We make handling equipment for machine shops and sell it through dealers, who install and service it for the customer.
They are asking for a heavy six-axis robot arm that travels on a covered floor track and serves a row of machines.

1. Volume: 100 units a year.
2. The arm carries 210 kg at its tool face, 2.7 m out from its vertical axis.
3. Usable travel along the floor is at least 5.2 m, at 1.5 m/s.
4. The arm turns through a full circle with no dead sector. Its three main axes reach 110°/s and its three wrist axes 170°/s.
5. It returns to a taught point within ±0.3 mm anywhere on the track.
6. The track and all that stands beside it fit a floor area of 8.4 x 1.4 m. The arm's mounting face is at most 600 mm above the floor. The whole weighs no more than 4 t.
7. No piece is longer than 4.2 m when it goes through a customer's door.
8. Concrete floors may be up to 25 mm out of level over the length.
9. Hot chips, weld spatter and coolant fall on the track and must not land on its running surfaces. Lubricant is topped up without opening the track.
10. If the control fails at full speed and load, the carriage and the arm's three main axes are stopped mechanically. Only cheap parts may need replacing afterwards.
11. The tool face follows ISO 9409-1-125-6-M10. A hose of 70 mm outside diameter brings the tool's supply there without trailing.
12. The control cabinet is bought separately and stands apart. It feeds the motors from a 600 V link and supplies 22 kW.
13. We turn, mill, cut and bend sheet, weld, paint and assemble. Regular suppliers cast, forge, extrude, mould plastics and rubber, heat-treat, grind gears and make circuit boards.

---

**What the arm does to the floor**

I start with the arm stretched out across the track. The links are 350, 1,150 and 1,200 mm, and the flange lies 215 beyond the wrist centre, so the payload hangs about 2.92 m from the vertical axis. That gives 210 x 9.81 x 2.92 = 6.0 kN m, and I estimate another 7 from the arm itself. With rails 640 apart, 13 kN m puts 20 kN on the front rail. Half the weight of the loaded carriage (1,850 kg) adds 9. Even if one roller block took all 29 kN, its static rating is 231 kN.

The frame is two square tubes, 150 x 12, on feet every 800 mm. Between two feet a tube sags 29,000 x 800³ / (48 x 210,000 x 19.9 million) = 0.07 mm. Feet every 1,600 would save half the brackets, but the sag grows eightfold to 0.59 mm, and it changes with the load and the carriage's place. That can't go with ±0.3 mm at the tool. Filling the tubes with concrete would stiffen them further, but it adds about 560 kg and takes an estimated 3.4 t close to the 4 t limit.

The door limit splits the frame into two welded modules of 3,700. Bars across their ends are screwed and dowelled together. The rails' butts are staggered, and their middle lengths bridge the joint. Seats for rails and rack are milled after welding, because welding pulls the frame. Each foot stands on a screw with 15 mm either way, which covers the 25 mm floor.

**Keeping chips out and the carriage moving**

Bellows are the usual way to close a track, but spatter burns them and chips collect in the folds. I use a fixed sheet cover, 860 wide, and let the carriage reach round it. Six cast walls pass outside the skirts and turn inward beneath them, with at least 10 mm of air. The deck then stands at 500.

A ball screw loses on length: 45 mm at the root and 5.5 m long, it whirls at about 400 rpm even when clamped at both ends, and 1.5 m/s at a 50 mm lead asks 1,800. So it is a rack and pinion. A 32-tooth module 3 pinion behind a 10:1 gearbox gives 1.5 m/s at 2,980 motor rpm. The drive's 2.5 kN accelerates 1,850 kg at 1.35 m/s². A ground shim behind the drive bracket sets the mesh. A felt wheel greases the pinion, and through it the rack, from a lubricator outside the cover. Oil cartridges in the six roller blocks would lie under the cover, which would have to come off to renew them. So each block is greased through a nipple on the outside of its cast wall: a drilled way leads to the wall's flank, and a short tube passes under the skirt to the block.

The cables lie in a chain beside the track, fed at mid-length. A gliding chain would need its moving end some 300 lower and a longer trough. I let the upper run span freely instead, up to 360 + 5,290 / 2 = 3.0 m, and order a heavy chain rated for 3.5 m.

**Lifting the load**

Axis 2 has the worst of it: 210 x 9.81 x 2.57 = 5.3 kN m from the payload and about 5 from the arm. A reducer for 10 kN m continuous would be much larger than the 7 kN m one I want. A gas balancer pulls about 25.7 kN on a 187 mm lever at full stretch and takes off 4.8, so about 5.5 remains. Axis 3 holds 210 x 9.81 x 1.42 = 2.9 kN m plus about 1 of its own, against 4.9.

The speeds settle the ratios. The main motors turn at up to 4,500 rpm, and 201, 231 and 236:1 give 120, 115 and 110°/s below that. All six arm reducers are cycloidal with their own main bearings; only the forked axis 5 has a support bearing besides.

At 100 a year no die pays. Base, column and link arm are sand-cast ductile iron, with their seats milled. The forearm is cast aluminium with 11 mm walls, because axes 2 and 3 carry every kilogram of it.

**Stopping past a full turn**

A fixed stop on axis 1 would leave a dead sector. I let a lug on the column push a slider along a way in the base, so the axis reaches ±185° and meets its stop a degree later. With an estimated 3,260 kg m², the energy at 120°/s is ½ x 3,260 x 2.09² = 7.1 kJ. A crush buffer at each end of the slider takes 100 kN x 65 mm = 6.5 kJ, and the motor's brake takes the rest. Axes 2 and 3 meet buffers of 5.4 and 4 kJ end on. The track has a pair of polyurethane buffers at each end, 2.4 kJ together, against ½ x 1,850 x 1.5² = 2.1 kJ.

**Three motors for a slim wrist**

The forearm's front end is 226 across, so only one 126 mm motor fits there. Motor 6 gets that place. Motors 4 and 5 sit behind the elbow and drive through tubes 30 x 3. Pinned over 887 mm, such a tube whirls at about 5,900 rpm, and the couplings lower that somewhat; it runs at 4,450. An 18:62 spur pair and a 43:1 reducer serve each of axes 4 and 5. Axis 6 passes axis 5 through mitre gears and a small gear train, then drives 121:1. The spur gears are hobbed and case-hardened, and a supplier grinds their flanks.

The tool's hose runs up outside the link arm and into a box on the forearm, where it turns round a sprung shoe that gives and takes 450 mm. The arm's motor cables rise through the hollow axis 1, and those for the forearm cross axes 2 and 3 in loops.

**Assembly and service**

The frame is levelled and lined up on loose floor plates, and only then is the floor drilled through them. Rails, carriage, cover and deck follow, then the arm from base to wrist. The wrist body with its gears is built on the bench, and the swing frame is added once it hangs on the arm. Reamed gauge holes set axes 1 to 5 to zero; for axis 6 the flange's pin hole has to serve. Motors 1 to 5 come off from outside. Motor 6 comes out only with the wrist and its adapter off, which is the price of the slim front end.

**Against the brief**

- Payload and reach: the flange reaches 2.9 m, and the reducers of axes 2 and 3 hold the still load, with 5.5 of 7 and 3.9 of 4.9 kN m. What acceleration adds, and the motors' holding torque, must still be worked out. The arm's own weight is estimated and the tilting ratings of the reducers' bearings are still open, so the payload is to be tested. Axis 5 allows the load's centre about 350 mm ahead of the flange.
- Travel and speed: met, 5.85 m at 1.5 m/s.
- Turning: met, ±185°.
- Axis speeds: the ratios give at least 110°/s on the main axes and 170°/s on the wrist. Lifting the full load at full stretch and speed, axis 2 asks 5.5 x 2.0 = 11 kW of a 7.5 kW motor, and axis 3 takes all of its own 7.5 kW before losses, so that is for short moves only. The motors' peak torque at that speed has to be checked on their curves, then tested.
- Repeatability: not shown yet. The front tube's sag alone lowers the tool by up to 0.07 x 3,235 / 640 = 0.35 mm, which repeats only under the same load. That and the play in rack, gearbox and reducers must be added up before release, then tested.
- Floor area: met, 7,550 x 1,245 mm over the floor plates and the chain's supports.
- Height: met, 500 mm.
- Mass: estimated at 3.4 t, to be weighed.
- Longest piece: met, 3,700 mm.
- Floor: met for the track, with 30 mm of adjustment. The chain's trough has none, so steel packing plates for up to 25 mm under each of its five sleepers come with the track, with longer anchors to suit. The model stands on a level floor and lacks both, so they must still be added to the parts list.
- Chips: met for what falls from above. Mist can still enter under the skirts, so the blocks have wipers. The cable chain lies open beside the track and needs shielding where spatter reaches it. A fixed roof would foul the arm's junction box, which travels over the chain. A chain closed with lids, and the span that it still carries, has to be worked out with the supplier; the model has the open one.
- Lubricant: met. The rack's lubricator and the six blocks' nipples lie outside the cover. The three nipples behind the cable chain are reached between its runs, with the carriage at mid-track.
- Stops: missed as drawn, and to be tested once changed. By calculation the track and axis 1 hold if the cabinet's stop circuit cuts the torque and drops the brakes, which axis 1 needs besides its buffer. For axes 2 and 3 the energy is yet to be set against their 5.4 and 4 kJ. The track's margin is thin, and axes 4 to 6 rely on the controller alone. If the drives keep pushing at their peak, the carriage brings 2.1 + 7 kN x 90 mm = 2.7 kJ to buffers of 2.4, and axis 1 about 7.1 + 12.5 kN m x 65 / 278 = 10 kJ to one of 6.5. Before release, the buffers of the track and of axes 1 to 3, and all that they bear on, must be made to take the moving load, its weight and the push of its drive without the cabinet's help, since people's safety hangs on them.
- Tool face: met, six M10 on a 125 mm circle, an 80 mm pilot and a 10 mm pin hole.
- Hose: drawn from the column to the tool, but with it fitted the wrist must be programmed within the hose's slack. The cable chain is 68 mm high inside, too low for a 70 mm hose, so the way from the floor to the turning column is open and must be designed.
- Supply: the motors must be ordered with windings for 600 V, which the model doesn't fix. Their ratings add up to 34.9 kW, so 22 kW holds only if the controller keeps them from all working hard at once; to be tested on real cycles.
- Volume: the processes suit 100 a year.

The chain's 3 m span must also be checked against the supplier's load diagram before ordering.

design.py (build123d, millimetres) builds the pieces and their assembly, and ends with product, the parts list, where each made piece names the folder of its shop programs. Part 1 of 6:

FILE: design.py
"""Six-axis arm, 210 kg at 2.7 m, on a covered floor track of 7.4 m."""

import math
from bisect import bisect
from collections import namedtuple
from functools import cache
from itertools import accumulate

from build123d import *


# ---------------------------------------------------------------- track: x along it, z from the floor
TRACK_LENGTH = 7400
MODULE_LENGTH = TRACK_LENGTH // 2  # two welded modules
FOOT_FIRST, FOOT_PITCH, FOOT_COUNT = 100, 800, 10
STATIONS = [FOOT_FIRST + k * FOOT_PITCH for k in range(FOOT_COUNT)]
BEAM, BEAM_WALL, BEAM_R, BEAM_BOTTOM, FRAME_HALF = 150, 12, 18, 100, 370
BEAM_TOP, BEAM_INNER = BEAM_BOTTOM + BEAM, FRAME_HALF - BEAM
CROSS_W, CROSS_H, CROSS_WALL, CROSS_R, CROSS_TOP = 100, 50, 5, 8, 165
END_BAR_T, END_BAR_TOP, END_SCREW_Y = 20, 345, (-180, -60, 60, 180)  # welded across the ends of both beams, it takes the buffers
JOINT_T, JOINT_SCREW_Y, JOINT_DOWEL_Y, JOINT_DOWEL = 30, (50, 170), 110, (16, 50)  # the modules are screwed together, levelled, then reamed and dowelled
SPLICE_L, SPLICE_W, SPLICE_T, SPLICE_X, SPLICE_Y = 360, 110, 15, (45, 135), (-30, 30)
POST_T, POST_W, POST_SCREW_Y = 30, 60, 17
BEARER_L, BEARER_W, BEARER_T, COVER_SCREW_Y = 760, 50, 20, 300
JOINT_BEARER_W, COVER_END_SCREW = 80, 22  # both covers are screwed to one bearer where they meet
COVER_HALF, COVER_TOP, COVER_SKIRT, COVER_T, COVER_R = 430, 400, 285, 3, 20
END_T, END_PROUD, END_R = 12, 5, 30
PLATE_L, PLATE_W, PLATE_T, PLATE_Y, ANCHOR_X = 350, 125, 20, 437.5, 145
FOOT_W, FOOT_REACH, FOOT_SOLE, FOOT_BASE, FOOT_TOP = 200, 100, 60, 88, 232
FOOT_BACK, FOOT_RIB, FOOT_SEAT, FOOT_TONGUE_R = 24, 20, 19, 48
FOOT_SCREW_X, FOOT_SCREW_Z, JACK_Y, HOLD_X, HOLD_Y = 48, (140, 205), 64, 62, 72
PAD_D, PAD_T, PAD_CUP, JACK_L = 90, 14, 4, 110
# A foot is levelled 15 up or down on its screw and lined up 6 to either side in its slots, then held by nuts on two studs
HOLD_STUD_L, HOLD_STUD_Z, HOLD_SHIFT, HOLD_WASHER = 120, 3, 6, (13, 30, 6)

# Profile rail guide, size 45, with long roller blocks
RAIL_Y, RAIL_W, RAIL_H, RAIL_PITCH, RAIL_HOLES, RAIL_SINK = 320, 45, 38, 105, 35, 17
RAIL_SEAT_W, SEAT_T, SHOULDER_H = 60, 20, 5  # seats and shoulders are milled in line on the welded module, and left bare
SEAT_PITCHES = 7  # the seats of rails and rack are welded on in lengths that the gantry mills at one go
RAIL_LENGTHS = ((22, 24, 24), (24, 24, 22))  # holes in each length, near and far: the butts are staggered, and the middle lengths bridge the modules' joint
RAIL_L, RAIL_SEAT_L, RAIL_Z = RAIL_PITCH * RAIL_HOLES, RAIL_PITCH * SEAT_PITCHES, BEAM_TOP + SEAT_T
BLOCK_L, BLOCK_BODY_L, BLOCK_W, BLOCK_H, BLOCK_SCREWS = 187, 134, 120, 60, (80, 100)
# Rack, module 3, 29 x 29, pushed into mesh in its clearance holes before its screws are tightened
# It is a matched set of lengths, drawn as one
RACK_M, RACK_TEETH, RACK_SIZE, RACK_COUNT, RACK_HOLES, RACK_HOLE_BACK = 3, 108, 29, 6, 8, 9
RACK_L, RACK_INSET, RACK_SEAT_W, RACK_Z = math.pi * RACK_M * RACK_TEETH, 25, 35, CROSS_TOP + SEAT_T  # the teeth overhang the seat, which stays 4 clear of the pinion
RACK_Y = BEAM_INNER - RACK_INSET
PINION_TEETH, PINION_W, PINION_BORE, FELT_TEETH, GEARBOX_RATIO = 32, 30, 32, 16, 10
PINION_R = RACK_M * PINION_TEETH / 2
DRIVE_Y = RACK_Y + RACK_HOLE_BACK - RACK_SIZE + RACK_M - PINION_R

# ---------------------------------------------------------------- carriage: x from the deck's near edge
DECK_X, DECK_L, DECK_W, DECK_T, DECK_TOP = 760, 1200, 950, 35, 500
DECK_UNDER, DECK_HALF, ARM_X = DECK_TOP - DECK_T, DECK_W / 2, 715
DECK_EYE, DECK_SPARES = (70, 240), [(100, -260), (165, -260)]
WALL_L, WALL_X, WALL_T, WALL_BOTTOM = 125, (62.5, 522.5, 1137.5), 35, 240
WALL_WEB, WALL_GAP, WALL_FLANGE_T, WALL_SCREW_X = 34, 24, 32, (-40, 0, 40)
BLOCK_TOP = RAIL_Z + BLOCK_H
BAR_INNER, BAR_W, BAR_H, BAR_SCREW_X, BAR_OVER = 217, 35, 65, 35, 10
BAR_Y = BAR_INNER + BAR_W / 2
BUFFER_D, BUFFER_L = 80, 120
GUARD_T, GUARD_LIP, GUARD_GAP = 3, 40, 4
DRIVE_X, SHELF_Z, ANGLE_T, ANGLE_W = 600, 222, 16, 146
# The drive's bracket is milled square. A shim behind it is ground to set the pinion's mesh, and two dowels keep its height and level
SHIM_T, SHIM_SPAN, SHIM_H, DRIVE_DOWEL, DRIVE_DOWELS = 2, (570, 795), 60, (10, 50), [(590, 297), (735, 297)]
DRIVE_SPAN, SWITCH_SPAN, SWITCH_W = (500, 800), (620, 800), 90
ANGLE_SCREWS = [(x, z) for x in (650, 770) for z in (282, 312)]
GEARBOX, GEARBOX_PILOT, GEARBOX_SCREWS, GEARBOX_NECK = 130, 90, 100, 45
SENSOR_X, SENSOR_Y = (640, 680, 720), 170
LUBRICATOR_X, LUBRICATOR_Y, LUBRICATOR_Z, LUBRICATOR_T, LUBRICATOR_W = 920, 535, 350, 10, 80  # outside the cover, where it is refilled
TIE_POST_D, TIE_POST_L, WALL_TIES = 10, 40, [(460, 400), (430, 257), (350, 341), (290, 341)]  # the leads follow the middle walls round the skirts
DECK_TIES, BAR_TIES = [(620, y) for y in (-380, -130, 130, 380)], [(720, -8), (940, -8)]
CAM_L, CAM_REACH, CAM_DROP, CAM_T, CAM_TOP = 110, 65, 50, 4, 205
# From buffer to buffer. The controller stops 25 short of each and the switches trip 10 short; a pair of buffers takes 2.4 kJ in 90,
# and the loaded carriage, 1850 kg at 1.5 m/s, brings 2.1 kJ.
END_ROOM = END_BAR_T + BUFFER_L + BAR_OVER
TRAVEL = (END_ROOM - DECK_X, TRACK_LENGTH - END_ROOM - DECK_L - DECK_X)
# The chain is of a heavy, self-supporting series: its upper run spans freely from the loop to the carriage, and only its lower run lies in the trough.
CHAIN_Y, CHAIN_W, CHAIN_H, CHAIN_PITCH, CHAIN_FIXED_X = 600, 150, 80, 90, 3700
CHAIN_BENDS, CHAIN_RUNS = 7, (31, 4)  # hinges in the half turn; links that lie below and stand above
CHAIN_BEND, CHAIN_RANGE, CHAIN_LINKS = 180 / CHAIN_BENDS, (0, 30), sum(CHAIN_RUNS) + CHAIN_BENDS - 1
CHAIN_MOVING_X = CHAIN_FIXED_X - CHAIN_PITCH * (CHAIN_RUNS[0] - CHAIN_RUNS[1])
TROUGH_SPAN, TROUGH_W, TROUGH_H, TROUGH_T, TROUGH_R = (400, 4100), 190, 80, 2, 6
SLEEPER_X, SLEEPER_W, SLEEPER_L = (500, 1600, 2700, 3760, 4020), 60, 240
CHAIN_LOW = PLATE_T + TROUGH_T + CHAIN_H / 2
CHAIN_HIGH = CHAIN_LOW + CHAIN_PITCH / math.tan(math.radians(CHAIN_BEND / 2))
TOW_T, TOW_SPAN, TOW_SHELF_X, TOW_TOP = 6, (10, 620), 540, 512

# ---------------------------------------------------------------- arm: x forward, y to its left, z from the deck
SHOULDER_X, SHOULDER_Z, LINK_LENGTH, ELBOW_DROP, FOREARM_LENGTH, FLANGE_X = 350, 675, 1150, 41, 1200, 215
RANGES = {"A1": (-185, 185), "A2": (-50, 85), "A3": (-210, 65), "A4": (-350, 350), "A5": (-125, 125), "A6": (-350, 350)}
PAYLOAD, DRAFT = 210, 1.5
# The ranges of A1 to A3 end on crush buffers that are struck end on, and the controller stays a degree short of them. Each stands the peak of its drive unharmed
# and, with the brake, stops the loaded arm at full reach from top speed; it is changed after that.
Buffer = namedtuple("Buffer", "d length edge stroke force screw stud")
ARM_BUFFER, STOP_BUFFER = Buffer(50, 70, 6, 40, 135, 12, 20), Buffer(40, 70, 6, 40, 100, 10, 16)  # on A2 and A3; force in kN
SLIDER_BUFFER = STOP_BUFFER._replace(length=95, stroke=65)  # on A1
# A1 turns more than once round, so its lug drags a pin along a slot; the pin's foot carries a buffer at each end.
STOP_X, STOP_FLOOR, STOP_SEAT, STOP_FOOT, STOP_NECK, STOP_TOP, KEEPER_T = -278, 183, 227, (50, 90), (30, 40), 268, 20
STOP_BOSS, STOP_CORNER, KEEPER_FRONT = (-335, -222, 232), 10.5, -226  # x from, x to, half width
KEEPER_SCREWS = [*((-320, y) for y in range(-180, 181, 60)), *((-239, side * y) for side in (-1, 1) for y in (80, 130, 190))]
# The link arm carries the buffers of A2 and A3 on lugs; they meet a block on the column and one on the forearm. Radius, height and y of the buffer
Lug = namedtuple("Lug", "r high y")
A2_LUG, A3_LUG, STOP_LUG_W, A2_LUG_BACK = Lug(250, 56, -99), Lug(195, 46, -151), 60, 6
GAUGE_D, GAUGE_DEPTH = 8, 6

BASE_R, BASE_TOP_R, BASE_TOP, BASE_RIM, BASE_WALL, BASE_LIFT = 415, 290, 243, 35, 15, 6
BASE_FOOT_R, BASE_FOOT_W, BASE_BOLT_R, BASE_BOLT_SPREAD = 502, 210, 462, 64
BASE_PIN_D, BASE_PIN_L, PIN_COLLAR_D, PIN_COLLAR_T = 20, 60, 26, 5
FORK_LOW, FORK_HIGH, FORK_TOP = (300, 400), (150, 345), 165  # half length, half width
FORK_WINDOW = (188, 262, 235, 345)
FOOT_TOE = (230, 382)  # where a foot runs into the wall of the fork housing
NECK_X, NECK_HALF, NECK_TOP, NECK_ARCH = 400, 165, 205, (60, 120)
JBOX_WAY_D, JBOX_WAY_Z = 80, 68  # where the harness leaves the junction box
JBOX_BOTTOM, JBOX_TOP, JBOX_LOW_X, JBOX_HIGH_X, JBOX_HALF, JBOX_T, JBOX_LIP = 15, 225, 595, 480, 165, 2, 24
JBOX_SIDE_Y, GASKET_T, GASKET_GAP, GASKET_W, LID_SPACER = 156, 3, 2, 11, (6, 12)  # welded sides, and a foam gasket that rings stop at two thirds
EARTH_BAR_AT, EARTH_BAR_STUDS, EARTH_BAR_W, EARTH_BAR_T, EARTH_BAR_H, EARTH_WAYS, EARTH_PITCH, EARTH_WASHER = (-470, -75), 120, 12, 3, 12, 5, 18, (5.3, 10, 0.6)
BOARD_L, BOARD_W, BOARD_T, BOARD_R, BOARD_Z, BOARD_SCREWS, BOARD_POST = 170, 80, 1.6, 3, 157, (160, 70), 12

DISC_R, DISC_BOTTOM, DISC_RIM, DISC_CROWN, WELL_FLOOR, LUG_TOP = 260, 250, 298, 314, 305, 286
COLUMN_PORT = (115, 560, 50)  # x, z and diameter of the way to motor 2
COLUMN_WALL, RING_R, RING_FACE, RING_BACK, RING_WEB, RING_RECESS_R = 18, 222, -10, 105, 30, 198
# x, z from, z to, y from, y to, fullness
COLUMN_ROWS = [(-485, 500, 665, -45, 55, 3.5), (-420, 385, 692, -62, 112, 4), (-300, 296, 695, -70, 172, 4), (-150, 272, 700, -70, 194, 4), (0, 272, 730, -70, 186, 4),
               (130, 272, 805, -58, 146, 4), (230, 290, 850, -42, 112, 4), (330, 385, 860, -28, 96, 4), (430, 480, 830, -18, 80, 4)]
WELL_X, WELL_Y, WELL_R = (-277, 66), 82, 45
GIRDER_FLOOR, TOWER_TIE_W = 470, 60  # beside the well a closed box girder takes the balancer's pull from the tail to the ring
MOTOR_1_AT, TOWER_R, TOWER_TOP, TOWER_BORE = (-155, -40), 101, 410, 150
TAIL_MOUTH = (-335, -90, 50, 340, 445)  # x, y from, y to, z from, z to
CABLE_TUBE_D, CABLE_TUBE_WALL, TUBE_COLLAR_D, TUBE_COLLAR_T = 100, 5, 140, 5
HOSE_PAD_AT, HOSE_PAD_UNDER, HOSE_PAD_T, HOSE_PLATE_T = (-112, -278), 282, 16, 10
LOW_CLAMPS = [(-290, -320), (-222, -222)]
BALANCER_Y, TAIL_PIN, TAIL_BOSS_R, CRANK_R = -250, (-410, 625), 62, 190
TAIL_PIN_D, TAIL_PIN_DEPTH, TAIL_EYE_W, CRANK_PIN_D, ROD_EYE_W = 50, 70, 60, 30, 40
TAIL_BEARING, ROD_BEARING = (TAIL_PIN_D, 80, 40, TAIL_EYE_W), (CRANK_PIN_D, 55, 34, 46)  # bore, outside, widths of the outer and the inner ring
PIN_GROOVE_W, PIN_GROOVE_DEPTH, TAIL_GROOVE_IN, CRANK_GROOVE_IN, PIN_SCREW_L = 6, 3, 48, 12, 30  # a dog-point screw in a groove keeps each pin
TAIL_GAP = 0.2  # the tail bearing is pressed home against its pin's head, and stays clear of the boss
TAIL_FACE, TAIL_BORE, TAIL_CORED, TAIL_ROOM = BALANCER_Y + TAIL_EYE_W / 2 + TAIL_GAP, 45, 37, 64
BALANCER_TILT = math.atan2(SHOULDER_Z - TAIL_PIN[1], SHOULDER_X - TAIL_PIN[0])
BALANCER_L = math.dist(TAIL_PIN, (SHOULDER_X, SHOULDER_Z)) - CRANK_R
CRANK_AT = (-CRANK_R * math.cos(BALANCER_TILT), -CRANK_R * math.sin(BALANCER_TILT))

# Link arm, from axis 2: z, half width, y of the inner face, y of the crease, half width and y of the outer face
LINK_ROWS = [(0, 200, -115, -228, 148, -310), (125, 176, -125, -238, 105, -323), (275, 135, -158, -245, 65, -335), (525, 108, -170, -240, 32, -343),
             (775, 104, -176, -240, 48, -334), (975, 122, -192, -262, 92, -318), (1075, 145, -201, -278, 122, -313), (1150, 153, -203, -283, 132, -311)]
LINK_WALL, LINK_CORNER, LINK_CROWN, LINK_SEATS, LINK_SEAT_T = 13, 14, 2.5, (-107, -195), 52
LINK_PORTS, HARNESS_D, HOSE_D = ((-60, 60), (1075, 60)), 50, 70  # z and diameter of the harness ports
LINK_PORT_FACES = (-310, -314.5)
LUG_R, LUG_OUTER, LUG_SLOT, CRANK_PIN_END = 46, -303, 50, -195
LUG_NOSE, LUG_BACK, LUG_SPREAD = 32, 110, 95  # half the height of its nose; how far behind the pin it starts, and half its height there
CLAMP_Z, CLAMP_FACE, CLAMP_OFFSET, CLAMP_SCREW = (135, 815), -350, -40, 30

# Forearm, from axis 3 along axis 4: x, z from, z to, half width, fullness
FOREARM_ROWS = [(-190, -152, 152, 88, 5), (-100, -148, 165, 104, 4.5), (0, -142, 174, 110, 4), (170, -124, 180, 110, 3.6), (300, -116, 188, 107, 3.4),
                (440, -113, 190, 106, 3.2), (610, -112, 138, 110, 2.5), (700, -113, 115, 113, 2.05), (750, -113, 113, 113, 2)]
FOREARM_REAR, FOREARM_FRONT, FOREARM_WALL, FOREARM_END_T = -188, 745, 11, 30
BARREL_R, BARREL_FACE, MOTOR_3_FACE, MOTOR_3_BOSS_R, BARREL_T = 163, -122, 122, 128, 42
EAR_R, EAR_W, EAR_ANGLE, EAR_FACE = 235, 52, -50, -112  # a rounded ear on the barrel's rim, under the forearm: its tip from axis 3
FOREARM_PORTS = ((295, 135, HARNESS_D + 2), (432, 141, HOSE_D + 2))  # x, z, diameter; each crosses above the upper connecting shaft in a liner
LEAD_PORT_X, LEAD_PORT_D, LEAD_PORT_FACE, LEAD_X = 545, 80, 116, 523  # on the far side, over the plugs of motor 6
# Raised panels on the flanks (x, z, corner radius) and on the back (x, y, corner radius)
PANEL_RISE, FLANK_PANEL = 2.5, [(290, -34, 14), (400, -69, 60), (715, -50, 14), (715, 70, 14), (440, 54, 60), (300, 30, 14)]
BACK_PANEL = [(395, 0, 40), (450, -60, 50), (570, -60, 60), (640, 0, 40), (570, 60, 60), (450, 60, 50)]
PORT_FACE, GROMMET_WALL, GROMMET_SQUEEZE, LINER_WALL, LINER_PLAY = 112, 2, 1.2, 2, 0.1
BOX_PADS, BOX_PAD_Z, BOX_PAD_FACE, BOX_BRACKET_W, BOX_BRACKET_T, BOX_BRACKET_Y = (-152, 185), 105, 118, 60, 8, 250
BOX_X, BOX_Y, BOX_FLOOR, BOX_TOP, BOX_CHAMFER, BOX_T, BOX_FLOOR_T = (-300, 390), (-62, 360), 212, 332, (160, 112), 2, 3
BOX_HOSE_Y, BOX_HOSE_Z, BOX_FRONT_T, BOX_RELIEF = (0, 298), 266, 30, 0.5

# ---------------------------------------------------------------- wrist: from its centre
WRIST_D, WRIST_BORE, WRIST_SPIGOT, WRIST_PCD = 224, 174, 218, 196
ADAPTER_X, MOTOR_6_X, GEAR_CASE_X, GEAR_FLOOR_X, REDUCER_4_X, NECK_ROOT_X = FOREARM_FRONT - FOREARM_LENGTH, -425, -383, -318, -293, -215
SPUR_M, SPUR_PINION, SPUR_WHEEL, SPUR_W = 2, 18, 62, 16
SHAFT_OFFSET = SPUR_M * (SPUR_PINION + SPUR_WHEEL) / 2
WHEEL_4_X, WHEEL_5_X, WHEEL_4_BORE, WHEEL_5_BORE = -336, -356, 45, 28
WHEEL_5_HUB = (55, 40)  # outside and bore; it reaches back over the coupling of motor 6 into a bearing in the adapter
# Lip seals, bore, outside and width: on the pinion shafts, on the coupling of motor 6, and outside the support bearing of axis 5
PINION_SEAL, COUPLING_SEAL, HUB_SEAL, COUPLING_CAP = (20, 30, 7), (30, 42, 7), (50, 68, 8), (15, 28, 1)
SHAFT_D, SHAFT_WALL, STUB_D, INNER_D, INNER_STUB = 30, 3, 19, 15, 14  # connecting shafts and their keyed ends
HUB_R, HUB_Y, HUB_MOUTH, HUB_ROOM, HUB_CAP_X, NECK_SEAT_X = 72, (-62, 70), 90, 84, 46, -68
NECK_SHAPE = [(NECK_ROOT_X, 59), (-190, 55), (-150, 48), (-110, 45), (-70, 47), (-30, 54)]  # x, radius
CHEEK_Y, TRAY_FLOOR, TRAY_RIM, COVER_CROWN, TRAY_R, TRAY_ROOM_R = (-66, 74), -84, -108, -152, (74.5, 71), 57
FAR_RING_R, FAR_RING_FACE, CAP_FACE = 97, 104, 142
HEAD_SHAPE = [(77, 22), (122, 80), (178, 82)]  # x, radius
# Two small gears and an idler carry A6 past axis 5, at 7.9 m/s at most.
TRANSFER_TEETH, IDLER_TEETH, TRANSFER_W, TRANSFER_Y, TRANSFER_HUB = 17, 36, 12, -102, (24, 9)
TRANSFER_X = SPUR_M * (TRANSFER_TEETH + IDLER_TEETH)
IDLER_X, IDLER_BOSS, IDLER_BOSS_FACE, IDLER_PIN_DEPTH = TRANSFER_X / 2, (23, 46), -100, 22
MITRE_ROOM_D, MITRE_ROOM_END, MITRE_BOSS_D, MITRE_BOSS_END = 46, 26, 60, 32  # the closed room of the second small mitre pair
CARTRIDGE_D, CARTRIDGE_FLANGE, CARTRIDGE_T, CARTRIDGE_NOSE, CARTRIDGE_PCD = 45, 76, 8, -41, 61
# Tool flange ISO 9409-1-125-6-M10
FLANGE_D, FLANGE_T, FLANGE_PCD, FLANGE_PILOT, FLANGE_PIN = 160, 22, 125, 80, 10
HOLDER_TILT, HOLDER_D, HOLDER_W, HOLDER_BOSS, ROD_D, ROD_TIP, HOLDER_HOSE = 17, 190, 20, 135, 16, 345, (-72, 235)

Motor = namedtuple("Motor", "size length pilot circle screw shaft stub")
MAIN_MOTOR, WRIST_MOTOR, TRACK_MOTOR = Motor(190, 260, 180, 215, 12, 38, 58), Motor(126, 265, 110, 130, 8, 19, 40), Motor(126, 320, 110, 130, 8, 24, 40)
# Cycloidal reducers along their axis, from the case's seat toward the output; rings are (circle, count, thread)
Reducer = namedtuple("Reducer", "pilot back flange thick collar front output face case_ring output_ring ratio")
REDUCER_1 = Reducer(390, 70, 470, 36, 424, 44, 400, 58, (430, 16, 16), (230, 16, 16), 201)
REDUCER_2 = Reducer(326, 20, 392, 50, 340, 88, 280, 105, (358, 20, 12), (230, 16, 16), 231)
REDUCER_3 = Reducer(260, 44, 322, 43, 268, 64, 220, 81, (292, 16, 12), (150, 12, 16), 236)
REDUCER_6 = Reducer(122, 35, 162, 12, 124, 14, 112, 19, (143, 12, 8), (98, 12, 8), 121)
REDUCER_1_SEAT, WRIST_RATIO, NECK_RING, HUB_RING, REDUCER_5_RING = 200, 43, (90, 14, 10), (112, 10, 10), (172, 12, 8)  # the reducers' screws are of class 12.9
REDUCER_5_PILOT, REDUCER_5_D, REDUCER_5_T = 150, 192, 18
Mitre = namedtuple("Mitre", "module teeth width bore hub back")  # bought bevel gears
BIG_MITRE, SMALL_MITRE = Mitre(2.5, 30, 14, 30, 44, 66), Mitre(2, 20, 9, 12, 24, 33)

PITCH = {4: 0.7, 5: 0.8, 6: 1, 8: 1.25, 10: 1.5, 12: 1.75, 16: 2, 18: 1, 20: 2.5, 24: 3}
CLEARANCE = {4: 4.5, 5: 5.5, 6: 6.6, 8: 9, 10: 11, 12: 13.5, 16: 17.5, 20: 22, 24: 25}
COUNTERBORE = {4: 8, 5: 10, 6: 11, 8: 15, 10: 17.5, 12: 20, 16: 25}
HEAD = {3: 5.5, 4: 7, 5: 8.5, 6: 10, 8: 13, 10: 16, 12: 18, 16: 24, 20: 30}
CLINCH_HOLE = 6.4  # for a self-clinching nut M5
# DIN 6885 keys: width, depth in shaft and hub. Hollow shafts take a smaller one.
KEYS = {12: (4, 2.5, 1.8), 14: (5, 3, 2.3), 19: (6, 3.5, 2.8), 24: (8, 4, 3.3), 28: (6, 3.5, 2.8), 30: (6, 3.5, 2.8), 32: (10, 5, 3.3), 38: (10, 5, 3.3), 45: (6, 3.5, 2.8)}
BEARINGS = {"6001": (12, 28, 8), "6201": (12, 32, 10), "6902": (15, 28, 7), "16101": (12, 30, 8), "6904": (20, 37, 9), "6906": (30, 47, 9), "6909": (45, 68, 12), "6910": (50, 72, 12)}
Circlip = namedtuple("Circlip", "thick groove wide outside")
CIRCLIPS = {12: Circlip(1, 11.5, 1.1, 15.7), 28: Circlip(1.5, 26.6, 1.6, 33), 45: Circlip(1.75, 42.5, 1.85, 52)}  # DIN 471, by the shaft's diameter
PRESS, SEAT, SLIP, GLUE, LEAD_IN = 0.02, 0.01, 0.04, 0.02, 1  # pilots are a slip fit in bores of H7
DOWEL = (8, 20)
GREASE_COLLAR, GREASE_THREAD, GREASE_PITCH = (12, 4), 7, 1  # screw plug DIN 908 M8 x 1, its sealing ring drawn as part of the collar

X, Y, Z = Vector(1, 0, 0), Vector(0, 1, 0), Vector(0, 0, 1)
CUT, KEEP = Mode.SUBTRACT, Mode.INTERSECT
UP = (Align.CENTER, Align.CENTER, Align.MIN)


# ================================================================ features that many pieces share
def facing(origin, normal, x_dir=None):
    """A work plane; its x runs along X, or along Y on a plane that looks along X."""
    return Plane(origin, x_dir or (Y if abs(Vector(normal).X) > 0.99 else X), normal)


def ring(circle, count, start=0.0):
    turns = [math.radians(start + 360 * k / count) for k in range(count)]
    return [(circle / 2 * math.cos(t), circle / 2 * math.sin(t)) for t in turns]


def grid(across, along):
    return [(u * across / 2, v * along / 2) for u in (-1, 1) for v in (-1, 1)]


def slab(x0, x1, y0, y1, z0, z1, mode=Mode.ADD):
    with Locations(((x0 + x1) / 2, (y0 + y1) / 2, (z0 + z1) / 2)):
        Box(abs(x1 - x0), abs(y1 - y0), abs(z1 - z0), mode=mode)


def disc(d, z0, z1, on=Plane.XY, mode=Mode.ADD, to=None):
    """A cylinder from z0 to z1 above a plane, or a cone that ends at the diameter to."""
    with Locations(on.offset(z0) if z1 > z0 else Plane(on.offset(z0).origin, on.x_dir, -on.z_dir)):
        if to:
            Cone(d / 2, to / 2, abs(z1 - z0), align=UP, mode=mode)
        else:
            Cylinder(d / 2, abs(z1 - z0), align=UP, mode=mode)


def lead_in(bore, on):
    """The chamfer that takes an O-ring or a bearing into its bore; on looks out of the metal."""
    disc(bore + 2 * LEAD_IN, 0, -2 * LEAD_IN, on, CUT, bore - 2 * LEAD_IN)


def bearing_seat(name):
    """One ring of a bearing is pressed, so that it keeps its play; the other slides in and is set with retaining compound."""
    return BEARINGS[name][1] + (-PRESS if name in ("6201", "6909") else GLUE)


def drafted(d, height):
    return d - 2 * abs(height) * math.tan(math.radians(DRAFT))


def outline(points, on=Plane.XY, radius=0):
    """A closed polygon on a plane; a third number on a point, or radius, rounds that corner."""
    edges, ends = [], []
    for before, corner, after in zip([points[-1], *points], points, [*points[1:], points[0]]):
        at, r = Vector(*corner[:2]), corner[2] if len(corner) > 2 else radius
        a, b = (Vector(*before[:2]) - at).normalized(), (Vector(*after[:2]) - at).normalized()
        half = math.radians(a.get_angle(b)) / 2
        ends.append((at + a * (r / math.tan(half)), at + (a + b).normalized() * (r / math.sin(half) - r) if r else None, at + b * (r / math.tan(half))))
    for (start, middle, end), following in zip(ends, [*ends[1:], ends[0]]):
        if middle is not None:
            edges.append(Edge.make_three_point_arc(start, middle, end))
        edges.append(Edge.make_line(end, following[0]))
    face = Face(Wire(edges))
    return on * (face if face.normal_at().Z > 0 else -face)


def oblong(x0, x1, y0, y1):
    return [(x0, y0), (x1, y0), (x1, y1), (x0, y1)]


def folded(path, t, on, r=None):
    """The section of a bent sheet: path is one of its faces, the metal lies to the left, r is the inside radius."""
    points, r = [Vector(*p) for p in path], r or t
    ways = [(b - a).normalized() for a, b in zip(points, points[1:])]
    lefts = [Z.cross(w) for w in ways]
    shifts = [lefts[0], *((a + b) / (1 + a.dot(b)) for a, b in zip(lefts, lefts[1:])), lefts[-1]]
    turns = [0, *(a.cross(b).Z for a, b in zip(ways, ways[1:])), 0]
    near = [(p.X, p.Y, turn and r + t * (turn > 0)) for p, turn in zip(points, turns)]
    far = [((p + s * t).X, (p + s * t).Y, turn and r + t * (turn < 0)) for p, s, turn in zip(points, shifts, turns)]
    return outline(near + far[::-1], on)


Turned = namedtuple("Turned", "outer inner")


def stepped(outer, inner=(), edge=0.5):
    """A turned profile as (radius, z) from lists of (diameter, from, to), with a lead-in on every outside corner."""
    def side(steps, out):
        points = []
        for k, (d, z0, z1) in enumerate(steps):
            for z, other, way in ((z0, steps[k - 1] if k else None, 1), (z1, steps[k + 1] if k + 1 < len(steps) else None, -1)):
                rise = out * (d - other[0]) if other else d
                c = edge if rise > 2 * edge + 0.3 else 0
                points += [(d / 2 - out * c, z), (d / 2, z + way * c)][::way] if c and d else [(d / 2, z)]
        return points
    return Turned(side(outer, 1), side(inner, -1))


def half_section(shape, on=Plane.XY):
    inner = shape.inner or [(0, shape.outer[0][1]), (0, shape.outer[-1][1])]
    return outline([*shape.outer, *inner[::-1]], Plane(on.origin, on.x_dir, -on.y_dir))


def turn(shape, on=Plane.XY, mode=Mode.ADD):
    revolve(half_section(shape, on), Axis(on.origin, on.z_dir), mode=mode)


Holes = namedtuple("Holes", "kind plane at d depth through sink sink_d pitch", defaults=(True, 0, 0, 0))


def clear(plane, at, screw, depth, sink=0, sink_d=None):
    """Clearance holes from a plane that looks out of the metal, counterbored by sink."""
    return Holes("drill", plane, at, CLEARANCE[screw], depth, True, sink, sink_d or (COUNTERBORE[screw] if sink else 0))


def countersunk(plane, at, screw, depth):
    return Holes("countersink", plane, at, CLEARANCE[screw], depth, True, 0, 2.24 * screw)


def tapped(plane, at, screw, depth, through=False, sink=0, sink_d=0, pitch=None):
    """Threads to a depth below the plane, spot-faced by sink."""
    return Holes("tap", plane, at, screw, depth, through, sink, sink_d, pitch or PITCH[screw])


def reamed(plane, at, d, depth, through=False):
    return Holes("ream", plane, at, d, depth, through)


def gauge_hole(at, out):
    return reamed(facing(at, out), [(0, 0)], GAUGE_D, GAUGE_DEPTH)


def plug_seat(face, wall=None, sink=GREASE_COLLAR[1]):
    """The spot face and thread of a grease plug, blind or through a wall."""
    return tapped(face, [(0, 0)], 8, wall or sink + GREASE_THREAD + 2, bool(wall), sink, GREASE_COLLAR[0] + 2, GREASE_PITCH)


def grease_way(name, at, out, depth, x_dir=None):
    """The seat of a grease plug, and the passage behind it."""
    face = facing(at, out, x_dir)
    return {f"{name} plug": plug_seat(face), f"{name} way": Holes("drill", face, [(0, 0)], 5, depth)}


def swung(x, z, angle):
    """A place on a link when that has turned about Y."""
    at = Vector(x, 0, z).rotate(Axis.Y, angle)
    return at.X, at.Z


def stop_block(lug, buffer, faces, on):
    """The outline of the cast block that an axis' buffers meet, level with their far side. faces: for each end of the range, where the buffer's tip
    lies on the link (x, and the side of the axis in z), and the link's turn against the block. The draft brings the block to the buffers' near edge."""
    draft = (buffer.d - buffer.edge) * math.tan(math.radians(DRAFT))
    sides = [[swung(x + math.copysign(draft, x), side * (lug.r + way * (buffer.d / 2 + 4)), angle) for way in (-1, 1)] for x, side, angle in faces]
    return outline([*sides[0], *sides[1][::-1]], on.offset(buffer.d / 2 - lug.y), 4)


def drill(*patterns):
    for h in patterns:
        over = 0.5 * h.through
        with Locations(*[h.plane.location * Pos(*p) for p in h.at]):
            steps = [(h.sink_d / 2, 0), (h.sink_d / 2, -h.sink), (h.d / 2, -h.sink)] if h.sink else [(h.d / 2, 0)]
            if h.kind == "countersink":
                steps = [(h.sink_d / 2, 0), (h.d / 2, (h.d - h.sink_d) / 2)]
            steps.append((h.d / 2, -h.depth - over))
            if h.kind == "tap" and not h.through:
                core = (h.d - h.pitch) / 2
                steps += [(core, -h.depth), (core, -h.depth - 3 * h.pitch)]
            add(Solid.revolve(half_section(Turned(steps, ())), 360, Axis.Z), mode=CUT)


def seats(h, under=0.0):
    """Where the screws of a pattern bear."""
    return [h.plane.location * Pos(*p, -h.sink + under) for p in h.at]


def threads(*patterns):
    return [{"male": False, "d": h.d, "pitch": h.pitch, "from": tuple(h.plane.from_local_coords((*p, -h.sink))), "to": tuple(h.plane.from_local_coords((*p, -h.depth)))}
            for h in patterns if h.kind == "tap" for p in h.at]


def keyway(d, z0, z1, on=Plane.XY):
    """Broached in a hub, toward +x."""
    width, _, depth = KEYS[d]
    extrude(outline(oblong(0, d / 2 + depth, -width / 2, width / 2), on.offset(z0)), z1 - z0, mode=CUT)


def key_seat(d, z0, z1):
    """Milled in a shaft, toward +x."""
    with BuildSketch(Plane((d / 2 - KEYS[d][1], 0, (z0 + z1) / 2), Z, X)) as slot:
        SlotOverall(z1 - z0, KEYS[d][0])
    extrude(slot.sketch, d, dir=X, mode=CUT)


def clip_groove(d, z):
    """For a circlip on a shaft of d, from z upward."""
    clip = CIRCLIPS[d]
    turn(Turned([(d / 2 + 1, z), (d / 2 + 1, z + clip.wide)], [(clip.groove / 2, z), (clip.groove / 2, z + clip.wide)]), mode=CUT)


def pin_groove(d, z):
    """For the dog point of a screw, round z."""
    ends = (z - PIN_GROOVE_W / 2, z + PIN_GROOVE_W / 2)
    turn(Turned([(d / 2 + 1, end) for end in ends], [(d / 2 - PIN_GROOVE_DEPTH, end) for end in ends]), mode=CUT)


def fitted_key(d, z0, z1):
    """The key that comes in the shaft of a bought unit."""
    width, _, depth = KEYS[d]
    slab(0, d / 2 + depth - 0.3, -width / 2, width / 2, z0, z1)


def tooth_flank(module, teeth, backlash):
    """(radius, half angle) up an involute flank of 20 degrees, from the root to the tip."""
    pitch, angle = module * teeth / 2, math.radians(20)
    base, root, tip = pitch * math.cos(angle), pitch - 1.25 * module, pitch + module
    involute = lambda a: math.tan(a) - a
    half = lambda r: (math.pi * module / 2 - backlash) / (2 * pitch) + involute(angle) - involute(math.acos(min(base / r, 1)))
    low = max(base, root + 0.3 * module)
    return [(root, half(low) + 0.12 * module / root), *((r, half(r)) for r in (low + (tip - low) * (k / 4) ** 1.3 for k in range(5)))]


# The flanks are ground after hardening, to grade 6 of ISO 1328. Each gear gives up this much of its tooth, so a mesh has twice as much play
BACKLASH, FLANK_GRADE = 0.05, 6


def gear_outline(module, teeth, z):
    """A spur gear with a tooth on +x."""
    flank, edges = tooth_flank(module, teeth, BACKLASH), []
    at = lambda r, a: Vector(r * math.cos(a), r * math.sin(a), z)
    for k in range(teeth):
        mid, step = 2 * math.pi * k / teeth, 2 * math.pi / teeth
        up, down = [at(r, mid - a) for r, a in flank], [at(r, mid + a) for r, a in flank[::-1]]
        edges += [Edge.make_line(*up[:2]), Edge.make_spline(up[1:]), Edge.make_three_point_arc(up[-1], at(flank[-1][0], mid), down[0]), Edge.make_spline(down[:-1]),
                  Edge.make_line(*down[-2:]), Edge.make_three_point_arc(down[-1], at(flank[0][0], mid + step / 2), at(flank[0][0], mid + step - flank[0][1]))]
    return Face(Wire(edges))


# ---------------------------------------------------------------- lofted castings
def section(x, y0, y1, z0, z1, n, slope):
    """The outline across X at x: y0 to y1 wide on the parting, z0 to z1 high. n: 2 an ellipse, 6 nearly square. Both halves lean in by slope."""
    y, half, edges = (y0 + y1) / 2, (y1 - y0) / 2, []
    for high in (z1, z0):
        lean = slope * abs(high)
        turns = [k * math.pi / 400 for k in range(401)]
        rise = [abs(math.sin(t)) ** (2 / n) if 0 < k < 400 else 0 for k, t in enumerate(turns)]
        fine = [Vector(x, y + (half - lean * r) * math.copysign(abs(math.cos(t)) ** (2 / n), math.cos(t)), high * r) for t, r in zip(turns, rise)]
        run = [0, *accumulate((b - a).length for a, b in zip(fine, fine[1:]))]
        spots = [(bisect(run, s := run[-1] * k / 12) - 1, s) for k in range(1, 12)]
        points = [fine[0], *(fine[i] + (fine[i + 1] - fine[i]) * ((s - run[i]) / (run[i + 1] - run[i])) for i, s in spots), fine[-1]]
        ways = [Vector(0, -lean, way * high).normalized() * (run[-1] / 12) for way in (1, -1)]
        edges.append(Edge.make_spline(points, ways, parameters=list(range(13)), scale=False))
    return Wire(edges)


def even(rows, count):
    """Rows at even steps, on curves that pass through the given ones and never overshoot them."""
    steps = [math.hypot(b[0] - a[0], max(abs(v - u) for u, v in zip(a[1:5], b[1:5]))) for a, b in zip(rows, rows[1:])]
    rates = [[(v - u) / h for u, v in zip(a, b)] for a, b, h in zip(rows, rows[1:], steps)]
    slopes = [rates[0], *([2 * p * q / (p + q) if p * q > 0 else 0 for p, q in zip(a, b)] for a, b in zip(rates, rates[1:])), rates[-1]]
    out = []
    for i in range(count):
        s, k = i * sum(steps) / (count - 1), 0
        while k < len(steps) - 1 and s > steps[k]:
            s, k = s - steps[k], k + 1
        t, h = s / steps[k], steps[k]
        out.append([(1 + 2 * t) * (1 - t) ** 2 * a + t * (1 - t) ** 2 * h * p + t * t * (3 - 2 * t) * b + t * t * (t - 1) * h * q for a, b, p, q in zip(rows[k], rows[k + 1], slopes[k], slopes[k + 1])])
    return out


def flowing(rows, wall=0.0):
    """A smooth solid along X through rows (x, z from, z to, y from, y to, fullness), parted at y = 0; with wall, the room inside it."""
    rows = even(rows, 18)
    near = [(rows[max(k - 1, 0)], rows[min(k + 1, len(rows) - 1)]) for k in range(len(rows))]
    thick = [[wall * math.hypot(1, (b[i] - a[i]) / (b[0] - a[0])) for i in range(1, 5)] for a, b in near]
    slope = math.tan(math.radians(DRAFT + 0.5))
    return Solid.make_loft([Plane.XZ * section(x, z0 + t[0], z1 - t[1], -y1 + t[3], -y0 - t[2], n, slope) for (x, z0, z1, y0, y1, n), t in zip(rows, thick)])


def along_y(x, z):
    """A plane through y = 0 whose heights are y."""
    return facing((x, 0, z), Y)


ALONG_X = facing((0, 0, 0), X)


# ================================================================ track frame
BEAM_Y = FRAME_HALF - BEAM / 2
CROSS_Z = CROSS_TOP - CROSS_H / 2
BEARER_TOP = COVER_TOP - COVER_T
CAM_X = DECK_X + SENSOR_X[1] + TRAVEL[0] - CAM_L / 2 + 10, DECK_X + SENSOR_X[2] + TRAVEL[1] + CAM_L / 2 - 10
CAM_SCREWS = [(x, CAM_TOP - CAM_DROP + 14) for x in (-35, 35)]
RAIL_SCREW_X = [RAIL_PITCH * (k + 0.5) for k in range(RAIL_HOLES)]


def beam_holes(hand):
    """hand -1: the near beam of the first module and the far beam of the second; +1: the other two."""
    cam = CAM_X[0] if hand < 0 else TRACK_LENGTH - CAM_X[1]
    feet = [(x + side * FOOT_SCREW_X, -hand * z) for x in STATIONS[:FOOT_COUNT // 2] for side in (-1, 1) for z in FOOT_SCREW_Z]
    return {"feet": tapped(facing((0, hand * BEAM / 2, 0), Y * hand), feet, 12, BEAM_WALL, True),
            "cam": tapped(facing((cam, -hand * BEAM / 2, 0), -Y * hand), [(x, hand * z) for x, z in CAM_SCREWS], 6, BEAM_WALL, True),
            "rail": tapped(Plane.XY.offset(BEAM_TOP), [(MODULE_LENGTH - x, hand * (RAIL_Y - BEAM_Y)) for x in RAIL_SCREW_X], 12, BEAM_WALL, True),
            "splice": tapped(facing((MODULE_LENGTH, 0, BEAM_BOTTOM), -Z), [(-x, y) for x in SPLICE_X for y in SPLICE_Y], 12, BEAM_WALL, True),
            "earth": tapped(facing((MODULE_LENGTH, 0, BEAM_BOTTOM), -Z), [(-SPLICE_L / 2 - 60, 0)], 6, BEAM_WALL, True)}


def box_section(w, h, wall, r, on):
    return outline(oblong(-w / 2, w / 2, -h / 2, h / 2), on, r) - outline(oblong(wall - w / 2, w / 2 - wall, wall - h / 2, h / 2 - wall), on, r - wall)


def beam(hand):
    with BuildPart() as tube:
        extrude(box_section(BEAM, BEAM, BEAM_WALL, BEAM_R, facing((END_BAR_T, 0, BEAM_BOTTOM + BEAM / 2), X)), MODULE_LENGTH - END_BAR_T, dir=X)
        drill(*beam_holes(hand).values())
    return tube.part


def make_right_beam():
    return beam(-1)


def make_left_beam():
    return beam(1)


def make_cross_member():
    with BuildPart() as tube:
        extrude(box_section(CROSS_W, CROSS_H, CROSS_WALL, CROSS_R, Plane.XZ), BEAM_INNER, both=True)
    return tube.part


END_BAR_HOLES = tapped(facing((END_BAR_T, 0, CROSS_Z), X), [(y, 0) for y in END_SCREW_Y], 8, END_BAR_T, True)


def make_end_bar():
    with BuildPart() as bar:
        extrude(outline(oblong(-FRAME_HALF, FRAME_HALF, BEAM_BOTTOM, END_BAR_TOP), Plane.YZ, 3), END_BAR_T, dir=X)
        drill(END_BAR_HOLES)
    return bar.part

JOINT_BACK = facing((-JOINT_T, 0, (BEAM_BOTTOM + CROSS_TOP) / 2), -X)
JOINT_HOLES = {"screws": clear(JOINT_BACK, [(y, 0) for y in JOINT_SCREW_Y], 16, JOINT_T), "threads": tapped(JOINT_BACK, [(-y, 0) for y in JOINT_SCREW_Y], 16, JOINT_T, True),
               "dowels": reamed(JOINT_BACK, [(-JOINT_DOWEL_Y, 0), (JOINT_DOWEL_Y, 0)], JOINT_DOWEL[0], JOINT_T, True)}


def make_joint_bar():
    with BuildPart() as bar:
        slab(-JOINT_T, 0, -BEAM_INNER, BEAM_INNER, BEAM_BOTTOM, CROSS_TOP)
        drill(*JOINT_HOLES.values())
    return bar.part


# The rail's threads are tapped on through the wall of the beam.
RAIL_SEAT_HOLES = tapped(Plane.XY.offset(SEAT_T), [(x, 0) for x in RAIL_SCREW_X[:SEAT_PITCHES]], 12, SEAT_T, True)
RACK_SCREW_X = [RACK_L / RACK_HOLES * (k + 0.5) for k in range(RACK_HOLES)]
RACK_SEAT_HOLES = tapped(Plane.XY.offset(SEAT_T), [(x, 0) for x in RACK_SCREW_X], 8, SEAT_T, True)


def make_rail_seat():
    with BuildPart() as strip:
        slab(0, RAIL_SEAT_L, -RAIL_SEAT_W / 2, RAIL_SEAT_W / 2, 0, SEAT_T)
        slab(0, RAIL_SEAT_L, RAIL_W / 2, RAIL_SEAT_W / 2, SEAT_T, SEAT_T + SHOULDER_H)
        drill(RAIL_SEAT_HOLES)
    return strip.part


def make_rack_seat():
    with BuildPart() as strip:
        slab(0, RACK_L, RACK_INSET - RACK_SEAT_W, RACK_INSET, 0, SEAT_T)
        drill(RACK_SEAT_HOLES)
    return strip.part


SPLICE_HOLES = clear(facing((0, 0, 0), -Z), [(side * x, y) for side in (-1, 1) for x in SPLICE_X for y in SPLICE_Y], 12, SPLICE_T)


def make_splice_plate():
    with BuildPart() as plate:
        extrude(outline(oblong(-SPLICE_L / 2, SPLICE_L / 2, -SPLICE_W / 2, SPLICE_W / 2), radius=10), SPLICE_T)
        drill(SPLICE_HOLES)
    return plate.part


POST_L = BEARER_TOP - BEARER_T - CROSS_TOP
POST_HOLES = tapped(Plane.XY.offset(POST_L), [(0, -POST_SCREW_Y), (0, POST_SCREW_Y)], 8, 18)
BEARER_HOLES = {"cover": tapped(Plane.XY, [(0, -COVER_SCREW_Y), (0, COVER_SCREW_Y)], 6, BEARER_T, True), "post": countersunk(Plane.XY, POST_HOLES.at, 8, BEARER_T)}
JOINT_BEARER_HOLES = {"cover": tapped(Plane.XY, grid(2 * COVER_END_SCREW, 2 * COVER_SCREW_Y), 6, BEARER_T, True), "post": countersunk(Plane.XY, [(-JOINT_T / 2, y) for _, y in POST_HOLES.at], 8, BEARER_T)}


def make_cover_post():
    with BuildPart() as post:
        slab(-POST_T / 2, POST_T / 2, -POST_W / 2, POST_W / 2, 0, POST_L)
        drill(POST_HOLES)
    return post.part


def bearer(width, holes):
    with BuildPart() as flat:
        slab(-width / 2, width / 2, -BEARER_L / 2, BEARER_L / 2, -BEARER_T, 0)
        drill(*holes.values())
    return flat.part


def make_cover_bearer():
    return bearer(BEARER_W, BEARER_HOLES)


def make_joint_bearer():
    return bearer(JOINT_BEARER_W, JOINT_BEARER_HOLES)


COVER_HOLES = clear(Plane.XY.offset(COVER_TOP), [(x, y) for x in (*STATIONS[:FOOT_COUNT // 2], MODULE_LENGTH - COVER_END_SCREW) for _, y in BEARER_HOLES["cover"].at], 6, COVER_T)


def make_track_cover():
    with BuildPart() as cover:
        extrude(folded([(COVER_HALF, COVER_SKIRT), (COVER_HALF, COVER_TOP), (-COVER_HALF, COVER_TOP), (-COVER_HALF, COVER_SKIRT)], COVER_T, Plane.YZ, COVER_R), MODULE_LENGTH, dir=X)  # in two lengths, for the paint line
        drill(COVER_HOLES)
    return cover.part


END_HOLES = countersunk(facing((-END_T, 0, CROSS_Z), -X), END_BAR_HOLES.at, 8, END_T)


def make_end_plate():
    half = [(FRAME_HALF, BEAM_BOTTOM, 3), (FRAME_HALF, COVER_SKIRT - END_PROUD, 6), (COVER_HALF + END_PROUD, COVER_SKIRT - END_PROUD, 3), (COVER_HALF + END_PROUD, COVER_TOP + END_PROUD, END_R)]
    with BuildPart() as plate:
        extrude(outline(half + [(-y, z, r) for y, z, r in half[::-1]], Plane.YZ), -END_T)
        drill(END_HOLES)
    return plate.part


CAM_HOLES = clear(facing((0, CAM_T, 0), Y), [(x, -z) for x, z in CAM_SCREWS], 6, CAM_T)


def make_switch_cam():
    with BuildPart() as cam:
        extrude(folded([(CAM_REACH, CAM_TOP), (0, CAM_TOP), (0, CAM_TOP - CAM_DROP)], CAM_T, Plane.YZ, 5), CAM_L / 2, both=True)
        drill(CAM_HOLES)
    return cam.part


# ================================================================ feet: from the beam's face, outward is -y
HOLD_DOWNS = [(-HOLD_X, -HOLD_Y), (HOLD_X, -HOLD_Y)]
FOOT_HOLES = {
    "beam": clear(facing((0, -FOOT_BACK - 2, 0), -Y), [(side * FOOT_SCREW_X, z) for side in (-1, 1) for z in FOOT_SCREW_Z], 12, FOOT_BACK + 2, FOOT_BACK + 2 - FOOT_SEAT, 24),
    "jack": tapped(Plane.XY.offset(FOOT_BASE), [(0, -JACK_Y)], 24, FOOT_BASE - FOOT_SOLE, True),
}


@cache
def foot_casting():
    """With stock on its back."""
    half, inner = FOOT_W / 2, FOOT_W / 2 - FOOT_RIB
    with BuildPart() as foot:
        extrude(outline(oblong(-half, half, -FOOT_REACH, 20), Plane.XY.offset(FOOT_SOLE), 9), FOOT_TOP - FOOT_SOLE, taper=DRAFT)
        extrude(outline([(-FOOT_REACH, FOOT_BASE + 6), (4 - FOOT_BACK, FOOT_TOP + 6), (-FOOT_REACH - 20, FOOT_TOP + 6), (-FOOT_REACH - 20, FOOT_BASE + 6)], Plane.YZ), half + 5, both=True, mode=CUT)
        with BuildPart(mode=CUT) as pocket:
            extrude(outline(oblong(-inner, inner, -FOOT_REACH - 30, -FOOT_BACK), Plane.XY.offset(FOOT_BASE), 8), FOOT_TOP - FOOT_BASE + 5, taper=-DRAFT)
            fillet(pocket.edges().group_by(Axis.Z)[0], 4)
        extrude(outline([(5.8, FOOT_SOLE), (2.6, FOOT_TOP), (20, FOOT_TOP), (20, FOOT_SOLE)], Plane.YZ), FOOT_W, both=True, mode=CUT)
        disc(2 * FOOT_TONGUE_R, FOOT_SOLE, FOOT_BASE, Plane.XY.shift_origin((0, -JACK_Y - 6, 0)), to=drafted(2 * FOOT_TONGUE_R, FOOT_BASE - FOOT_SOLE))
    return foot.part


def make_foot_bracket():
    with BuildPart() as foot:
        add(foot_casting())
        slab(-FOOT_W, FOOT_W, 0, 20, 0, FOOT_TOP, CUT)
        with BuildSketch(Plane.XY.offset(FOOT_SOLE)) as slots:
            with Locations(*HOLD_DOWNS):
                SlotCenterToCenter(2 * HOLD_SHIFT, CLEARANCE[12], rotation=90)
        extrude(slots.sketch, FOOT_BASE - FOOT_SOLE, mode=CUT)
        drill(*FOOT_HOLES.values())
    return foot.part


PLATE_SHIFT = PLATE_Y - FRAME_HALF
PLATE_HOLES = {"anchors": clear(Plane.XY.offset(PLATE_T), [(-ANCHOR_X, 10), (ANCHOR_X, 10)], 20, PLATE_T),
               "hold": tapped(Plane.XY.offset(PLATE_T), [(x, y + PLATE_SHIFT) for x, y in HOLD_DOWNS], 12, PLATE_T, True)}


def make_floor_plate():
    with BuildPart() as plate:
        extrude(outline(oblong(-PLATE_L / 2, PLATE_L / 2, -PLATE_W / 2, PLATE_W / 2), radius=4), PLATE_T)
        drill(*PLATE_HOLES.values())
    return plate.part


PAD_SHAPE = Turned([(PAD_D / 2 - 1, 0), (PAD_D / 2, 1), (PAD_D / 2, PAD_T - 3), (PAD_D / 2 - 3, PAD_T)], [(0, 0), (0, PAD_T - PAD_CUP), (12.25, PAD_T - PAD_CUP), (12.25, PAD_T)])


def revolved(shape):
    with BuildPart() as part:
        turn(shape)
    return part.part


def make_levelling_pad():
    return revolved(PAD_SHAPE)


# ================================================================ carriage
WALL_INNER = DECK_HALF - WALL_T
WALL_WEB_Y = WALL_INNER - WALL_GAP - WALL_WEB + 2
WALL_Y = DECK_HALF - WALL_T / 2
WALL_WAY_Z = WALL_BOTTOM + WALL_T / 2  # grease enters from outside and leaves on one flank; the other is plugged
WALL_FLANGE_TOP = BLOCK_TOP + WALL_FLANGE_T
WALL_HOLES = {
    "block": clear(Plane.XY.offset(WALL_FLANGE_TOP), [(x, RAIL_Y + y) for x, y in grid(*BLOCK_SCREWS)], 12, WALL_FLANGE_T, 8),
    "bar": clear(Plane.XY.offset(WALL_FLANGE_TOP), [(-BAR_SCREW_X, BAR_Y), (BAR_SCREW_X, BAR_Y)], 12, WALL_FLANGE_T, 8),
    "deck": tapped(Plane.XY.offset(DECK_UNDER), [(x, WALL_Y) for x in WALL_SCREW_X], 16, 30),
    "far ties": tapped(facing((WALL_L / 2, 0, 0), X), WALL_TIES, 6, 10),
    "near ties": tapped(facing((-WALL_L / 2, 0, 0), -X), [(y, -z) for y, z in WALL_TIES], 6, 10),
    "nipple": plug_seat(facing((0, DECK_HALF + 1, WALL_WAY_Z), Y), sink=2),
    "nipple way": Holes("drill", facing((0, DECK_HALF + 1, WALL_WAY_Z), Y), [(0, 0)], 4, WALL_T / 2 + 1),
    "far line": plug_seat(facing((WALL_L / 2, WALL_Y, WALL_WAY_Z), X), sink=1),
    "near line": plug_seat(facing((-WALL_L / 2, WALL_Y, WALL_WAY_Z), -X), sink=1),
    "line way": Holes("drill", facing((WALL_L / 2, WALL_Y, WALL_WAY_Z), X), [(0, 0)], 5, WALL_L),
}


def wall_casting(stock=0):
    """The bracket that reaches round the cover's skirt, parted at x = 0; stock lies on its two seats."""
    web = WALL_INNER - WALL_GAP
    shape = [(BAR_INNER, BLOCK_TOP - 2 - stock, 3), (WALL_WEB_Y, BLOCK_TOP - 2 - stock, 3), (WALL_WEB_Y, WALL_BOTTOM, 8), (DECK_HALF, WALL_BOTTOM, 4), (DECK_HALF, DECK_UNDER + 2 + stock, 3),
             (WALL_INNER, DECK_UNDER + 2 + stock, 3), (WALL_INNER, WALL_BOTTOM + WALL_T, 9), (web, WALL_BOTTOM + WALL_T, 9), (web, WALL_FLANGE_TOP, 10), (BAR_INNER, WALL_FLANGE_TOP, 5)]
    with BuildPart() as wall:
        extrude(outline(shape, Plane.YZ), WALL_L / 2, taper=1.1)
        mirror(about=Plane.YZ)
    return wall.part


def make_carriage_wall():
    with BuildPart() as wall:
        add(wall_casting(2))
        slab(-WALL_L, WALL_L, WALL_INNER - 5, DECK_HALF + 5, DECK_UNDER, DECK_TOP, CUT)
        slab(-WALL_L, WALL_L, BAR_INNER - 5, RAIL_Y + BLOCK_W / 2 + 1, BLOCK_TOP - 20, BLOCK_TOP, CUT)
        drill(*WALL_HOLES.values())
    return wall.part


BAR_MID = BLOCK_TOP - BAR_H / 2
BAR_HOLES = {
    "walls": tapped(Plane.XY.offset(BLOCK_TOP), [(x + side * BAR_SCREW_X, 0) for x in WALL_X for side in (-1, 1)], 12, 20),
    "angle": clear(facing((0, BAR_W / 2, 0), Y), [(x, -z) for x, z in ANGLE_SCREWS], 12, BAR_W),
    "dowels": reamed(facing((0, BAR_W / 2, 0), Y), [(x, -z) for x, z in DRIVE_DOWELS], DRIVE_DOWEL[0], BAR_W, True),
    "near buffer": tapped(facing((-BAR_OVER, 0, BAR_MID), -X), [(0, 0)], 12, 22),
    "far buffer": tapped(facing((DECK_L + BAR_OVER, 0, BAR_MID), X), [(0, 0)], 12, 22),
    "ties": tapped(Plane.XY.offset(BLOCK_TOP), BAR_TIES, 6, 10),
}


def make_carrier_bar():
    with BuildPart() as bar:
        slab(-BAR_OVER, DECK_L + BAR_OVER, -BAR_W / 2, BAR_W / 2, BLOCK_TOP - BAR_H, BLOCK_TOP)
        drill(*BAR_HOLES.values())
    return bar.part


GUARD_SPANS = [(a + WALL_L / 2 + GUARD_GAP, b - WALL_L / 2 - GUARD_GAP) for a, b in zip(WALL_X, WALL_X[1:])]
GUARD_SCREW_IN, GUARD_SCREW_END = 25, 50
TOW_SCREWS = [(x, DECK_TOP - DECK_T / 2) for x in (150, 290, 430, 595)]
LUBRICATOR_SCREWS = [(LUBRICATOR_X + x, DECK_T / 2 - DECK_TOP) for x in (-22, 22)]


@cache
def deck_holes():
    top, arm = Plane.XY.offset(DECK_TOP), lambda points: [(ARM_X + y, -x) for x, y in points]
    return {
        "walls": clear(top, [(x + dx, side * WALL_Y) for side in (-1, 1) for x in WALL_X for dx in WALL_SCREW_X], 16, DECK_T, 16.5),
        "arm": tapped(top, arm(BASE_BOLTS), 24, DECK_T, True),
        "pins": Holes("ream", top, arm(BASE_PINS), BASE_PIN_D, DECK_T, True, PIN_COLLAR_T + 0.5, PIN_COLLAR_D + 2),
        "eye": tapped(top, [DECK_EYE], 20, DECK_T, True),
        "spares": tapped(top, DECK_SPARES, 10, DECK_T, True),
        "guards": tapped(facing((0, 0, DECK_UNDER), -Z), [(x, side * (DECK_HALF - GUARD_SCREW_IN)) for side in (-1, 1) for a, b in GUARD_SPANS for x in (a + GUARD_SCREW_END, b - GUARD_SCREW_END)], 6, 12),
        "tow": tapped(facing((0, DECK_HALF, 0), Y), [(x, -z) for x, z in TOW_SCREWS], 8, 16),
        "lubricator": tapped(facing((0, DECK_HALF, 0), Y), LUBRICATOR_SCREWS, 8, 18),
        "ties": tapped(facing((0, 0, DECK_UNDER), -Z), DECK_TIES, 6, 10),
        "earth": tapped(facing((TOW_SPAN[1] + 40, DECK_HALF, DECK_TOP - DECK_T / 2), Y), [(0, 0)], 6, 12),
    }


def make_deck():
    with BuildPart() as deck:
        slab(0, DECK_L, -DECK_HALF, DECK_HALF, DECK_UNDER, DECK_TOP)
        drill(*deck_holes().values())
    return deck.part


def guard(span):
    half = (span[1] - span[0]) / 2
    with BuildPart() as sheet:
        extrude(folded([(DECK_HALF, WALL_BOTTOM), (DECK_HALF, DECK_UNDER), (DECK_HALF - GUARD_LIP, DECK_UNDER)], GUARD_T, Plane.YZ), half, both=True)
        drill(clear(Plane.XY.offset(DECK_UNDER), [(side * (half - GUARD_SCREW_END), DECK_HALF - GUARD_SCREW_IN) for side in (-1, 1)], 6, GUARD_T))
    return sheet.part


def make_short_guard():
    return guard(GUARD_SPANS[0])


def make_long_guard():
    return guard(GUARD_SPANS[1])


SHELF_TOP = SHELF_Z + ANGLE_T
FELT_X = DRIVE_X - RACK_M * (PINION_TEETH + FELT_TEETH) / 2
SHELF_UNDER = facing((0, 0, SHELF_Z), -Z)
